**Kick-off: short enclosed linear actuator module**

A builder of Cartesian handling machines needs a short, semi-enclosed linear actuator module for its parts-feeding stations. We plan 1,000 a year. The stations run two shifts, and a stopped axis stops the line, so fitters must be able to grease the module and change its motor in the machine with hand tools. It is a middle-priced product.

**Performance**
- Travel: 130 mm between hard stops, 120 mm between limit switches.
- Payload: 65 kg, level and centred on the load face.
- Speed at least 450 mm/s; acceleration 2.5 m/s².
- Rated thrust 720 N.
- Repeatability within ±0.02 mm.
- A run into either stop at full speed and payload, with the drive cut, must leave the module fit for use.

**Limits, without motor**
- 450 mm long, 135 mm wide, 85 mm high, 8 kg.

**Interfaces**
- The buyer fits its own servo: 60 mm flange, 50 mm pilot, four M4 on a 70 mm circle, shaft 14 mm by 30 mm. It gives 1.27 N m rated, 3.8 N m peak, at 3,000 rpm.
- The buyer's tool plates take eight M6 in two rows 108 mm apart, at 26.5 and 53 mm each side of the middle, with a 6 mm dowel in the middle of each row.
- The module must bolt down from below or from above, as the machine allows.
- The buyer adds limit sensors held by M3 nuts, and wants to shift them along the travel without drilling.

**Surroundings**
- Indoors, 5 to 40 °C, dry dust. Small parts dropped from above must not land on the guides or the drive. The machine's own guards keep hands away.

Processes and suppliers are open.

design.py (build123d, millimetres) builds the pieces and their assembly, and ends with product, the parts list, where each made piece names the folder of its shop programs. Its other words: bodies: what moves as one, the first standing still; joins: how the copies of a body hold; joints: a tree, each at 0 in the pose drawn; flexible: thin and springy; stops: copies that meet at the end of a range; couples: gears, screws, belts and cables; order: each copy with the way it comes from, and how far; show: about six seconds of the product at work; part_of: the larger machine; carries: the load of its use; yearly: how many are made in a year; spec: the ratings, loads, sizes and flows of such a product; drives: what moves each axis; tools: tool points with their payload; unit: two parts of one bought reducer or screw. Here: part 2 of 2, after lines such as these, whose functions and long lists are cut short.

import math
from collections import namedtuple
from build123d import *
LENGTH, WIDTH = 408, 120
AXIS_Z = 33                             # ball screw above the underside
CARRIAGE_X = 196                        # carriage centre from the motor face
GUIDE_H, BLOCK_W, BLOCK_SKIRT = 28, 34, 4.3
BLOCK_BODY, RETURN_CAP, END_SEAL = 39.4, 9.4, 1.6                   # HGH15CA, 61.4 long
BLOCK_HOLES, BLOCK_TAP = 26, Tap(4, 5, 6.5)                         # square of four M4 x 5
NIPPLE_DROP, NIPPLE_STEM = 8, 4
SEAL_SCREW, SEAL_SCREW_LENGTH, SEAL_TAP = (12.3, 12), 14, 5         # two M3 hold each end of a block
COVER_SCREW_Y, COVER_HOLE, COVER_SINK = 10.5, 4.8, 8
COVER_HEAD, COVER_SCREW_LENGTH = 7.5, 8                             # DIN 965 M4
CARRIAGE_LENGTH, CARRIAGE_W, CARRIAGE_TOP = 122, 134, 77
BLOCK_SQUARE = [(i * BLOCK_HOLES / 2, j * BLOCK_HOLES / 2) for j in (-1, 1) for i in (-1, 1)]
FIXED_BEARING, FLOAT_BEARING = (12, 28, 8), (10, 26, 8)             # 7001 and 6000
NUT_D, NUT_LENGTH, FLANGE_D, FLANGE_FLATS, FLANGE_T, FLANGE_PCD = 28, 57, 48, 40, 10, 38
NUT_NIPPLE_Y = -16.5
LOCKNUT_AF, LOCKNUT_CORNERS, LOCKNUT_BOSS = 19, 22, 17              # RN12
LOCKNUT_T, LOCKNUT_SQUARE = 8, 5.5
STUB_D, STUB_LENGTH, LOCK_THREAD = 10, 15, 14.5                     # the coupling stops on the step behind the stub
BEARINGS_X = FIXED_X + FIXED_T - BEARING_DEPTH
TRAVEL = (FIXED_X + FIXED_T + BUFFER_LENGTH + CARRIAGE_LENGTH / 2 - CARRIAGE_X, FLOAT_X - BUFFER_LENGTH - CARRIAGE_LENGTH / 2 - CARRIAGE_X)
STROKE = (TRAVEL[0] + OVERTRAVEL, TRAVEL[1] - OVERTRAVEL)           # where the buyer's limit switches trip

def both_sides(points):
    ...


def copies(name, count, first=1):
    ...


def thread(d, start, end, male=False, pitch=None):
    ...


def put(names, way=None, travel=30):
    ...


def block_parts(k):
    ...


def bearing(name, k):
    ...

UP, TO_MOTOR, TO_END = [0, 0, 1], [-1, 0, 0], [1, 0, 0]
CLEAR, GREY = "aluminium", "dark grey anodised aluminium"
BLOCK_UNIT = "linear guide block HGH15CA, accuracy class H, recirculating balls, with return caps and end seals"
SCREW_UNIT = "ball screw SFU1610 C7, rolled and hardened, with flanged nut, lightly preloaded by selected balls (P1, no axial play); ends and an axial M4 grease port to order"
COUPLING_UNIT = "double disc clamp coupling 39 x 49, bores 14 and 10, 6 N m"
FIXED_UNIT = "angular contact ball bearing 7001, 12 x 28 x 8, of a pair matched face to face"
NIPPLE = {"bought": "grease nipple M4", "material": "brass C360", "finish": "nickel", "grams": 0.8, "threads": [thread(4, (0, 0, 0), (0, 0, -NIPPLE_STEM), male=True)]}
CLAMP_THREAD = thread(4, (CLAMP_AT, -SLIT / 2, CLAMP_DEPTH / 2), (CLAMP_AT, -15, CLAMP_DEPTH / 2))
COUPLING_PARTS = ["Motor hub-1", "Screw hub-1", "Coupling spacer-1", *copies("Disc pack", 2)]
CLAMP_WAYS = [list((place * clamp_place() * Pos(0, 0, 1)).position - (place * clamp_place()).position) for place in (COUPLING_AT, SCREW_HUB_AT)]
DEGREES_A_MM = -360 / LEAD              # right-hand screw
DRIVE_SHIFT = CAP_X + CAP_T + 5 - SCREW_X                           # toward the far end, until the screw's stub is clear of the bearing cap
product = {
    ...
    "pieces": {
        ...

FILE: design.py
        "Guide block": {"bought": BLOCK_UNIT, "material": "bearing steel 100Cr6", "finish": "steel", "grams": 160,
                        "threads": [thread(4, (u, v, GUIDE_H), (u, v, GUIDE_H - BLOCK_TAP.thread)) for u, v in BLOCK_SQUARE]
                        + [thread(3, (i * BLOCK_BODY / 2, y, z), (i * (BLOCK_BODY / 2 - SEAL_TAP), y, z)) for i in (-1, 1) for y, z in both_sides([SEAL_SCREW])]},
        "Return cap": {"bought": BLOCK_UNIT, "material": "acetal (POM)", "finish": "#1f6b45 plastic", "grams": 8,
                       "threads": [thread(4, (RETURN_CAP, 0, GUIDE_H - NIPPLE_DROP), (RETURN_CAP - NIPPLE_STEM, 0, GUIDE_H - NIPPLE_DROP))]},
        "End seal": {"bought": BLOCK_UNIT, "material": "rubber NBR", "finish": "#a3141e plastic", "grams": 2},
        "Seal screw": {"bought": "ISO10642 M3x14", "finish": "blackened steel"},
        "Block nipple": NIPPLE,
        "Nut nipple": NIPPLE,
        "Ball screw": {"bought": SCREW_UNIT, "material": "alloy steel 42CrMo4", "finish": "steel", "grams": 460,
                       "threads": [thread(FIXED_BEARING[0], (0, 0, STUB_LENGTH), (0, 0, STUB_LENGTH + LOCK_THREAD), male=True, pitch=1)]},
        "Ball nut": {"bought": SCREW_UNIT, "material": "case-hardening steel 16MnCr5", "finish": "steel", "grams": 250,
                     "threads": [thread(4, (NUT_NIPPLE_Y, 0, -FLANGE_T), (NUT_NIPPLE_Y, 0, NIPPLE_STEM + 2 - FLANGE_T))]},
        "Fixed bearing inner ring": {"bought": FIXED_UNIT, "material": "bearing steel 100Cr6", "finish": "steel", "grams": 7},
        "Fixed bearing outer ring": {"bought": FIXED_UNIT, "material": "bearing steel 100Cr6", "finish": "steel", "grams": 15},
        "Floating bearing inner ring": {"bought": "BEARING 6000"},      # 2RS, greased for life
        "Floating bearing outer ring": {"bought": "BEARING 6000"},
        "Lip seal": {"bought": "rotary shaft lip seal 16 x 24 x 4", "material": "rubber NBR", "finish": "black rubber", "grams": 2},
        "Locknut": {"bought": "bearing locknut RN12, M12 x 1", "material": "steel C45", "finish": "blackened steel", "grams": 11,
                    "threads": [thread(FIXED_BEARING[0], (0, 0, 0), (0, 0, LOCKNUT_T), pitch=1),
                                thread(3, (0, LOCKNUT_CORNERS / 2, LOCKNUT_SQUARE / 2), (0, FIXED_BEARING[0] / 2, LOCKNUT_SQUARE / 2))]},
        "Lock pad": {"bought": "brass thread protector for an M3 set screw", "material": "brass C360", "finish": "brass", "grams": 0.03},
        "Set screw": {"bought": "ISO4026 M3x4"},
        "Retaining ring": {"bought": "retaining ring (circlip) DIN 471 10 x 1", "material": "spring steel", "finish": "blackened steel", "grams": 0.4, "flexible": True},
        "Motor hub": {"bought": COUPLING_UNIT, "material": "aluminium 7075-T6", "finish": CLEAR, "grams": 36, "threads": [CLAMP_THREAD]},
        "Screw hub": {"bought": COUPLING_UNIT, "material": "aluminium 7075-T6", "finish": CLEAR, "grams": 39, "threads": [CLAMP_THREAD]},
        "Coupling spacer": {"bought": COUPLING_UNIT, "material": "aluminium 7075-T6", "finish": CLEAR, "grams": 24},
        "Disc pack": {"bought": COUPLING_UNIT, "material": "stainless spring steel 301", "finish": "steel", "grams": 14},
        "Clamp screw": {"bought": "ISO4762 M4x12"},
        "Dowel": {"bought": "ISO2338 4x10"},
        "Plate screw": {"bought": "ISO4762 M4x16", "finish": "blackened steel"},
        "Rail screw": {"bought": "ISO4762 M4x16", "finish": "blackened steel"},
        "Block screw": {"bought": "ISO4762 M4x8", "finish": "blackened steel"},
        "Flange screw": {"bought": "ISO4762 M5x20", "finish": "blackened steel"},
        "Support screw": {"bought": "ISO4762 M5x25", "finish": "blackened steel"},
        "Cap screw": {"bought": "ISO4762 M3x12", "finish": "blackened steel"},
        "Buffer screw": {"bought": "ISO4762 M3x10", "finish": "blackened steel"},
        "Cover screw": {"bought": "cross recessed countersunk screw DIN 965 M4x8", "material": "stainless steel 304", "finish": "stainless steel", "grams": 0.9,
                        "threads": [thread(4, (0, 0, -(COVER_SINK - 4) / 2), (0, 0, -COVER_SCREW_LENGTH), male=True)]},
    },
    "bodies": {
        "frame": ["Base-1"],
        "screw": ["Ball screw-1", *copies("Collar", 2), *copies("Fixed bearing inner ring", 2), "Floating bearing inner ring-1", "Retaining ring-1",
                  "Locknut-1", "Lock pad-1", "Set screw-1", *COUPLING_PARTS, *copies("Clamp screw", 2)],
        "carriage": ["Carriage-1", *[name for k in (1, 2, 3, 4) for name in block_parts(k)], *copies("Seal screw", 16), *copies("Block nipple", 4),
                     *copies("Block screw", 16), "Ball nut-1", "Nut nipple-1", *copies("Flange screw", 4)],
    },
    "joins": [*[[pin, "Base-1", "press"] for pin in copies("Dowel", 6)],
              ["Lip seal-1", "Fixed support-1", "press"], ["Lip seal-2", "Bearing cap-1", "press"],
              ["Floating bearing inner ring-1", "Ball screw-1", "press"],
              ["Retaining ring-1", "Ball screw-1", "snap"],     # it is spread with pliers, not pushed on
              ["Screw hub-1", "Ball screw-1", "clamp"]],
    "joints": [
        {"name": "travel", "type": "slide", "on": "frame", "moves": "carriage", "at": [CARRIAGE_X, 0, AXIS_Z], "axis": TO_END, "range": list(TRAVEL)},
        {"name": "screw", "type": "hinge", "on": "frame", "moves": "screw", "at": [BEARINGS_X + FIXED_BEARING[2], 0, AXIS_Z], "axis": TO_END},
    ],
    "couples": [{"follows": "screw", "drive": "travel", "ratio": DEGREES_A_MM, "between": ["Ball screw-1", "Ball nut-1"], "unit": True}],
    "stops": [{"joint": "travel", "at": TRAVEL[0], "between": ["Carriage-1", "Buffer-1"]},
              {"joint": "travel", "at": TRAVEL[1], "between": ["Carriage-1", "Buffer-3"]}],
    "order": [
        put("Base-1"),
        put(copies("Dowel", 2, 5), UP, 40),
        put(copies("Rail", 2), UP, 40),
        put(copies("Rail screw", 10), UP, 40),
        # Blocks and coupling come assembled, with their own screws
        *[step for k in (1, 2, 3, 4) for step in (
            {"group": f"block {k}", "steps": [
                put(block_parts(k)),
                put(copies("Seal screw", 2, 4 * k - 3), TO_MOTOR, 20),
                put(copies("Seal screw", 2, 4 * k - 1), TO_END, 20),
                put(f"Block nipple-{k}", TO_MOTOR if k % 2 else TO_END, 10)]},
            put(f"@block {k}", TO_END, 270))],
        {"group": "cap", "steps": [put("Bearing cap-1"), put("Lip seal-2", TO_MOTOR, 10)]},
        {"group": "fixed end", "steps": [
            put("Fixed support-1"),
            put("Lip seal-1", TO_END),
            put(bearing("Fixed", 1), TO_END),
            put(bearing("Fixed", 2), TO_END),
            put("@cap", TO_END),
            put(copies("Cap screw", 4), TO_END),
            put(copies("Buffer", 2), TO_END),
            put(copies("Buffer screw", 2), TO_END)]},
        put("@fixed end", UP, 45),
        put(copies("Support screw", 4), UP, 40),                # 5.9 N m
        # The nut is centred by its pilot, so its screws get their full torque on the bench
        {"group": "drive", "steps": [
            put("Carriage-1"),
            put(["Ball screw-1", "Ball nut-1"], TO_MOTOR, 270),
            put(copies("Flange screw", 4), TO_MOTOR),
            put("Nut nipple-1", TO_MOTOR, 15),
            put("Collar-2", TO_MOTOR, 65),
            put(bearing("Floating", 1), TO_END, 20),
            put("Retaining ring-1", TO_END, 10)]},
        # The carriage is set down on the blocks and pushed along their shoulder, until the journal is home in the fixed bearings
        {"put": ["@drive"], "path": [[DRIVE_SHIFT, 0, 0], [0, 0, 60]]},
        put(copies("Block screw", 16), UP, 35),
        put("Collar-1", TO_MOTOR, 40),
        put("Locknut-1", TO_MOTOR, 35),
        put("Lock pad-1", UP, 10),
        put("Set screw-1", UP, 10),
        {"group": "coupling", "steps": [put(COUPLING_PARTS)]},
        put("@coupling", TO_MOTOR, 50),
        put("Clamp screw-2", CLAMP_WAYS[1]),
        put(copies("Dowel", 2), TO_MOTOR, 15),
        put("Motor plate-1", TO_MOTOR, 20),
        put(copies("Plate screw", 4), TO_MOTOR),
        put("Clamp screw-1", CLAMP_WAYS[0], 40),                # through the notch; left loose for the motor's shaft
        # The floating support is centred by its bearing, and screwed down with its heel against the end plate
        {"group": "floating end", "steps": [put("Floating support-1"), put(copies("Buffer", 2, 3), TO_MOTOR), put(copies("Buffer screw", 2, 3), TO_MOTOR)]},
        put("@floating end", TO_END, 40),
        put(copies("Dowel", 2, 3), TO_END, 15),
        put("End plate-1", TO_END, 20),
        put(copies("Plate screw", 4, 5), TO_END),
        put(copies("Support screw", 2, 5), UP, 40),
        put("Cover-1", TO_END, LENGTH + 10),
        put(copies("Cover screw", 4), UP, 15),
    ],
    "show": [{"move": {"travel": STROKE[1]}, "seconds": 1.5}, {"move": {"travel": STROKE[0]}, "seconds": 1.8},
             {"move": {"travel": 50}, "seconds": 1.2}, {"move": {"travel": 0}, "seconds": 1.2}],
    "drives": [],
    "part_of": "Cartesian handling machine, which brings the servo",
    "tools": [{"on": "Carriage-1", "at": [CARRIAGE_X, 0, CARRIAGE_TOP], "payload_kg": 65}],
    "carries": [{"on": ["Carriage-1"], "newtons": 640}],
    "spec": {"size": [LENGTH, CARRIAGE_W, CARRIAGE_TOP],
             "grams": 7000,
             # Buffer to buffer; 1.27 N m through a lead of 10 at 90%; seals and preload take about 90 N of the 720
             "work": [{"drive": "screw", "by": "motor", "out": "travel", "travel": TRAVEL[1] - TRAVEL[0], "newtons": 720, "rated": 1270}],
             "mates": [["Motor plate-1", "PCD 70"]],
             "loads": [{"joint": "screw", "newton_metres": 1.27}, {"on": "Carriage-1", "newtons": 720, "way": TO_END, "at": [CARRIAGE_X, 0, CARRIAGE_TOP]}]},
}
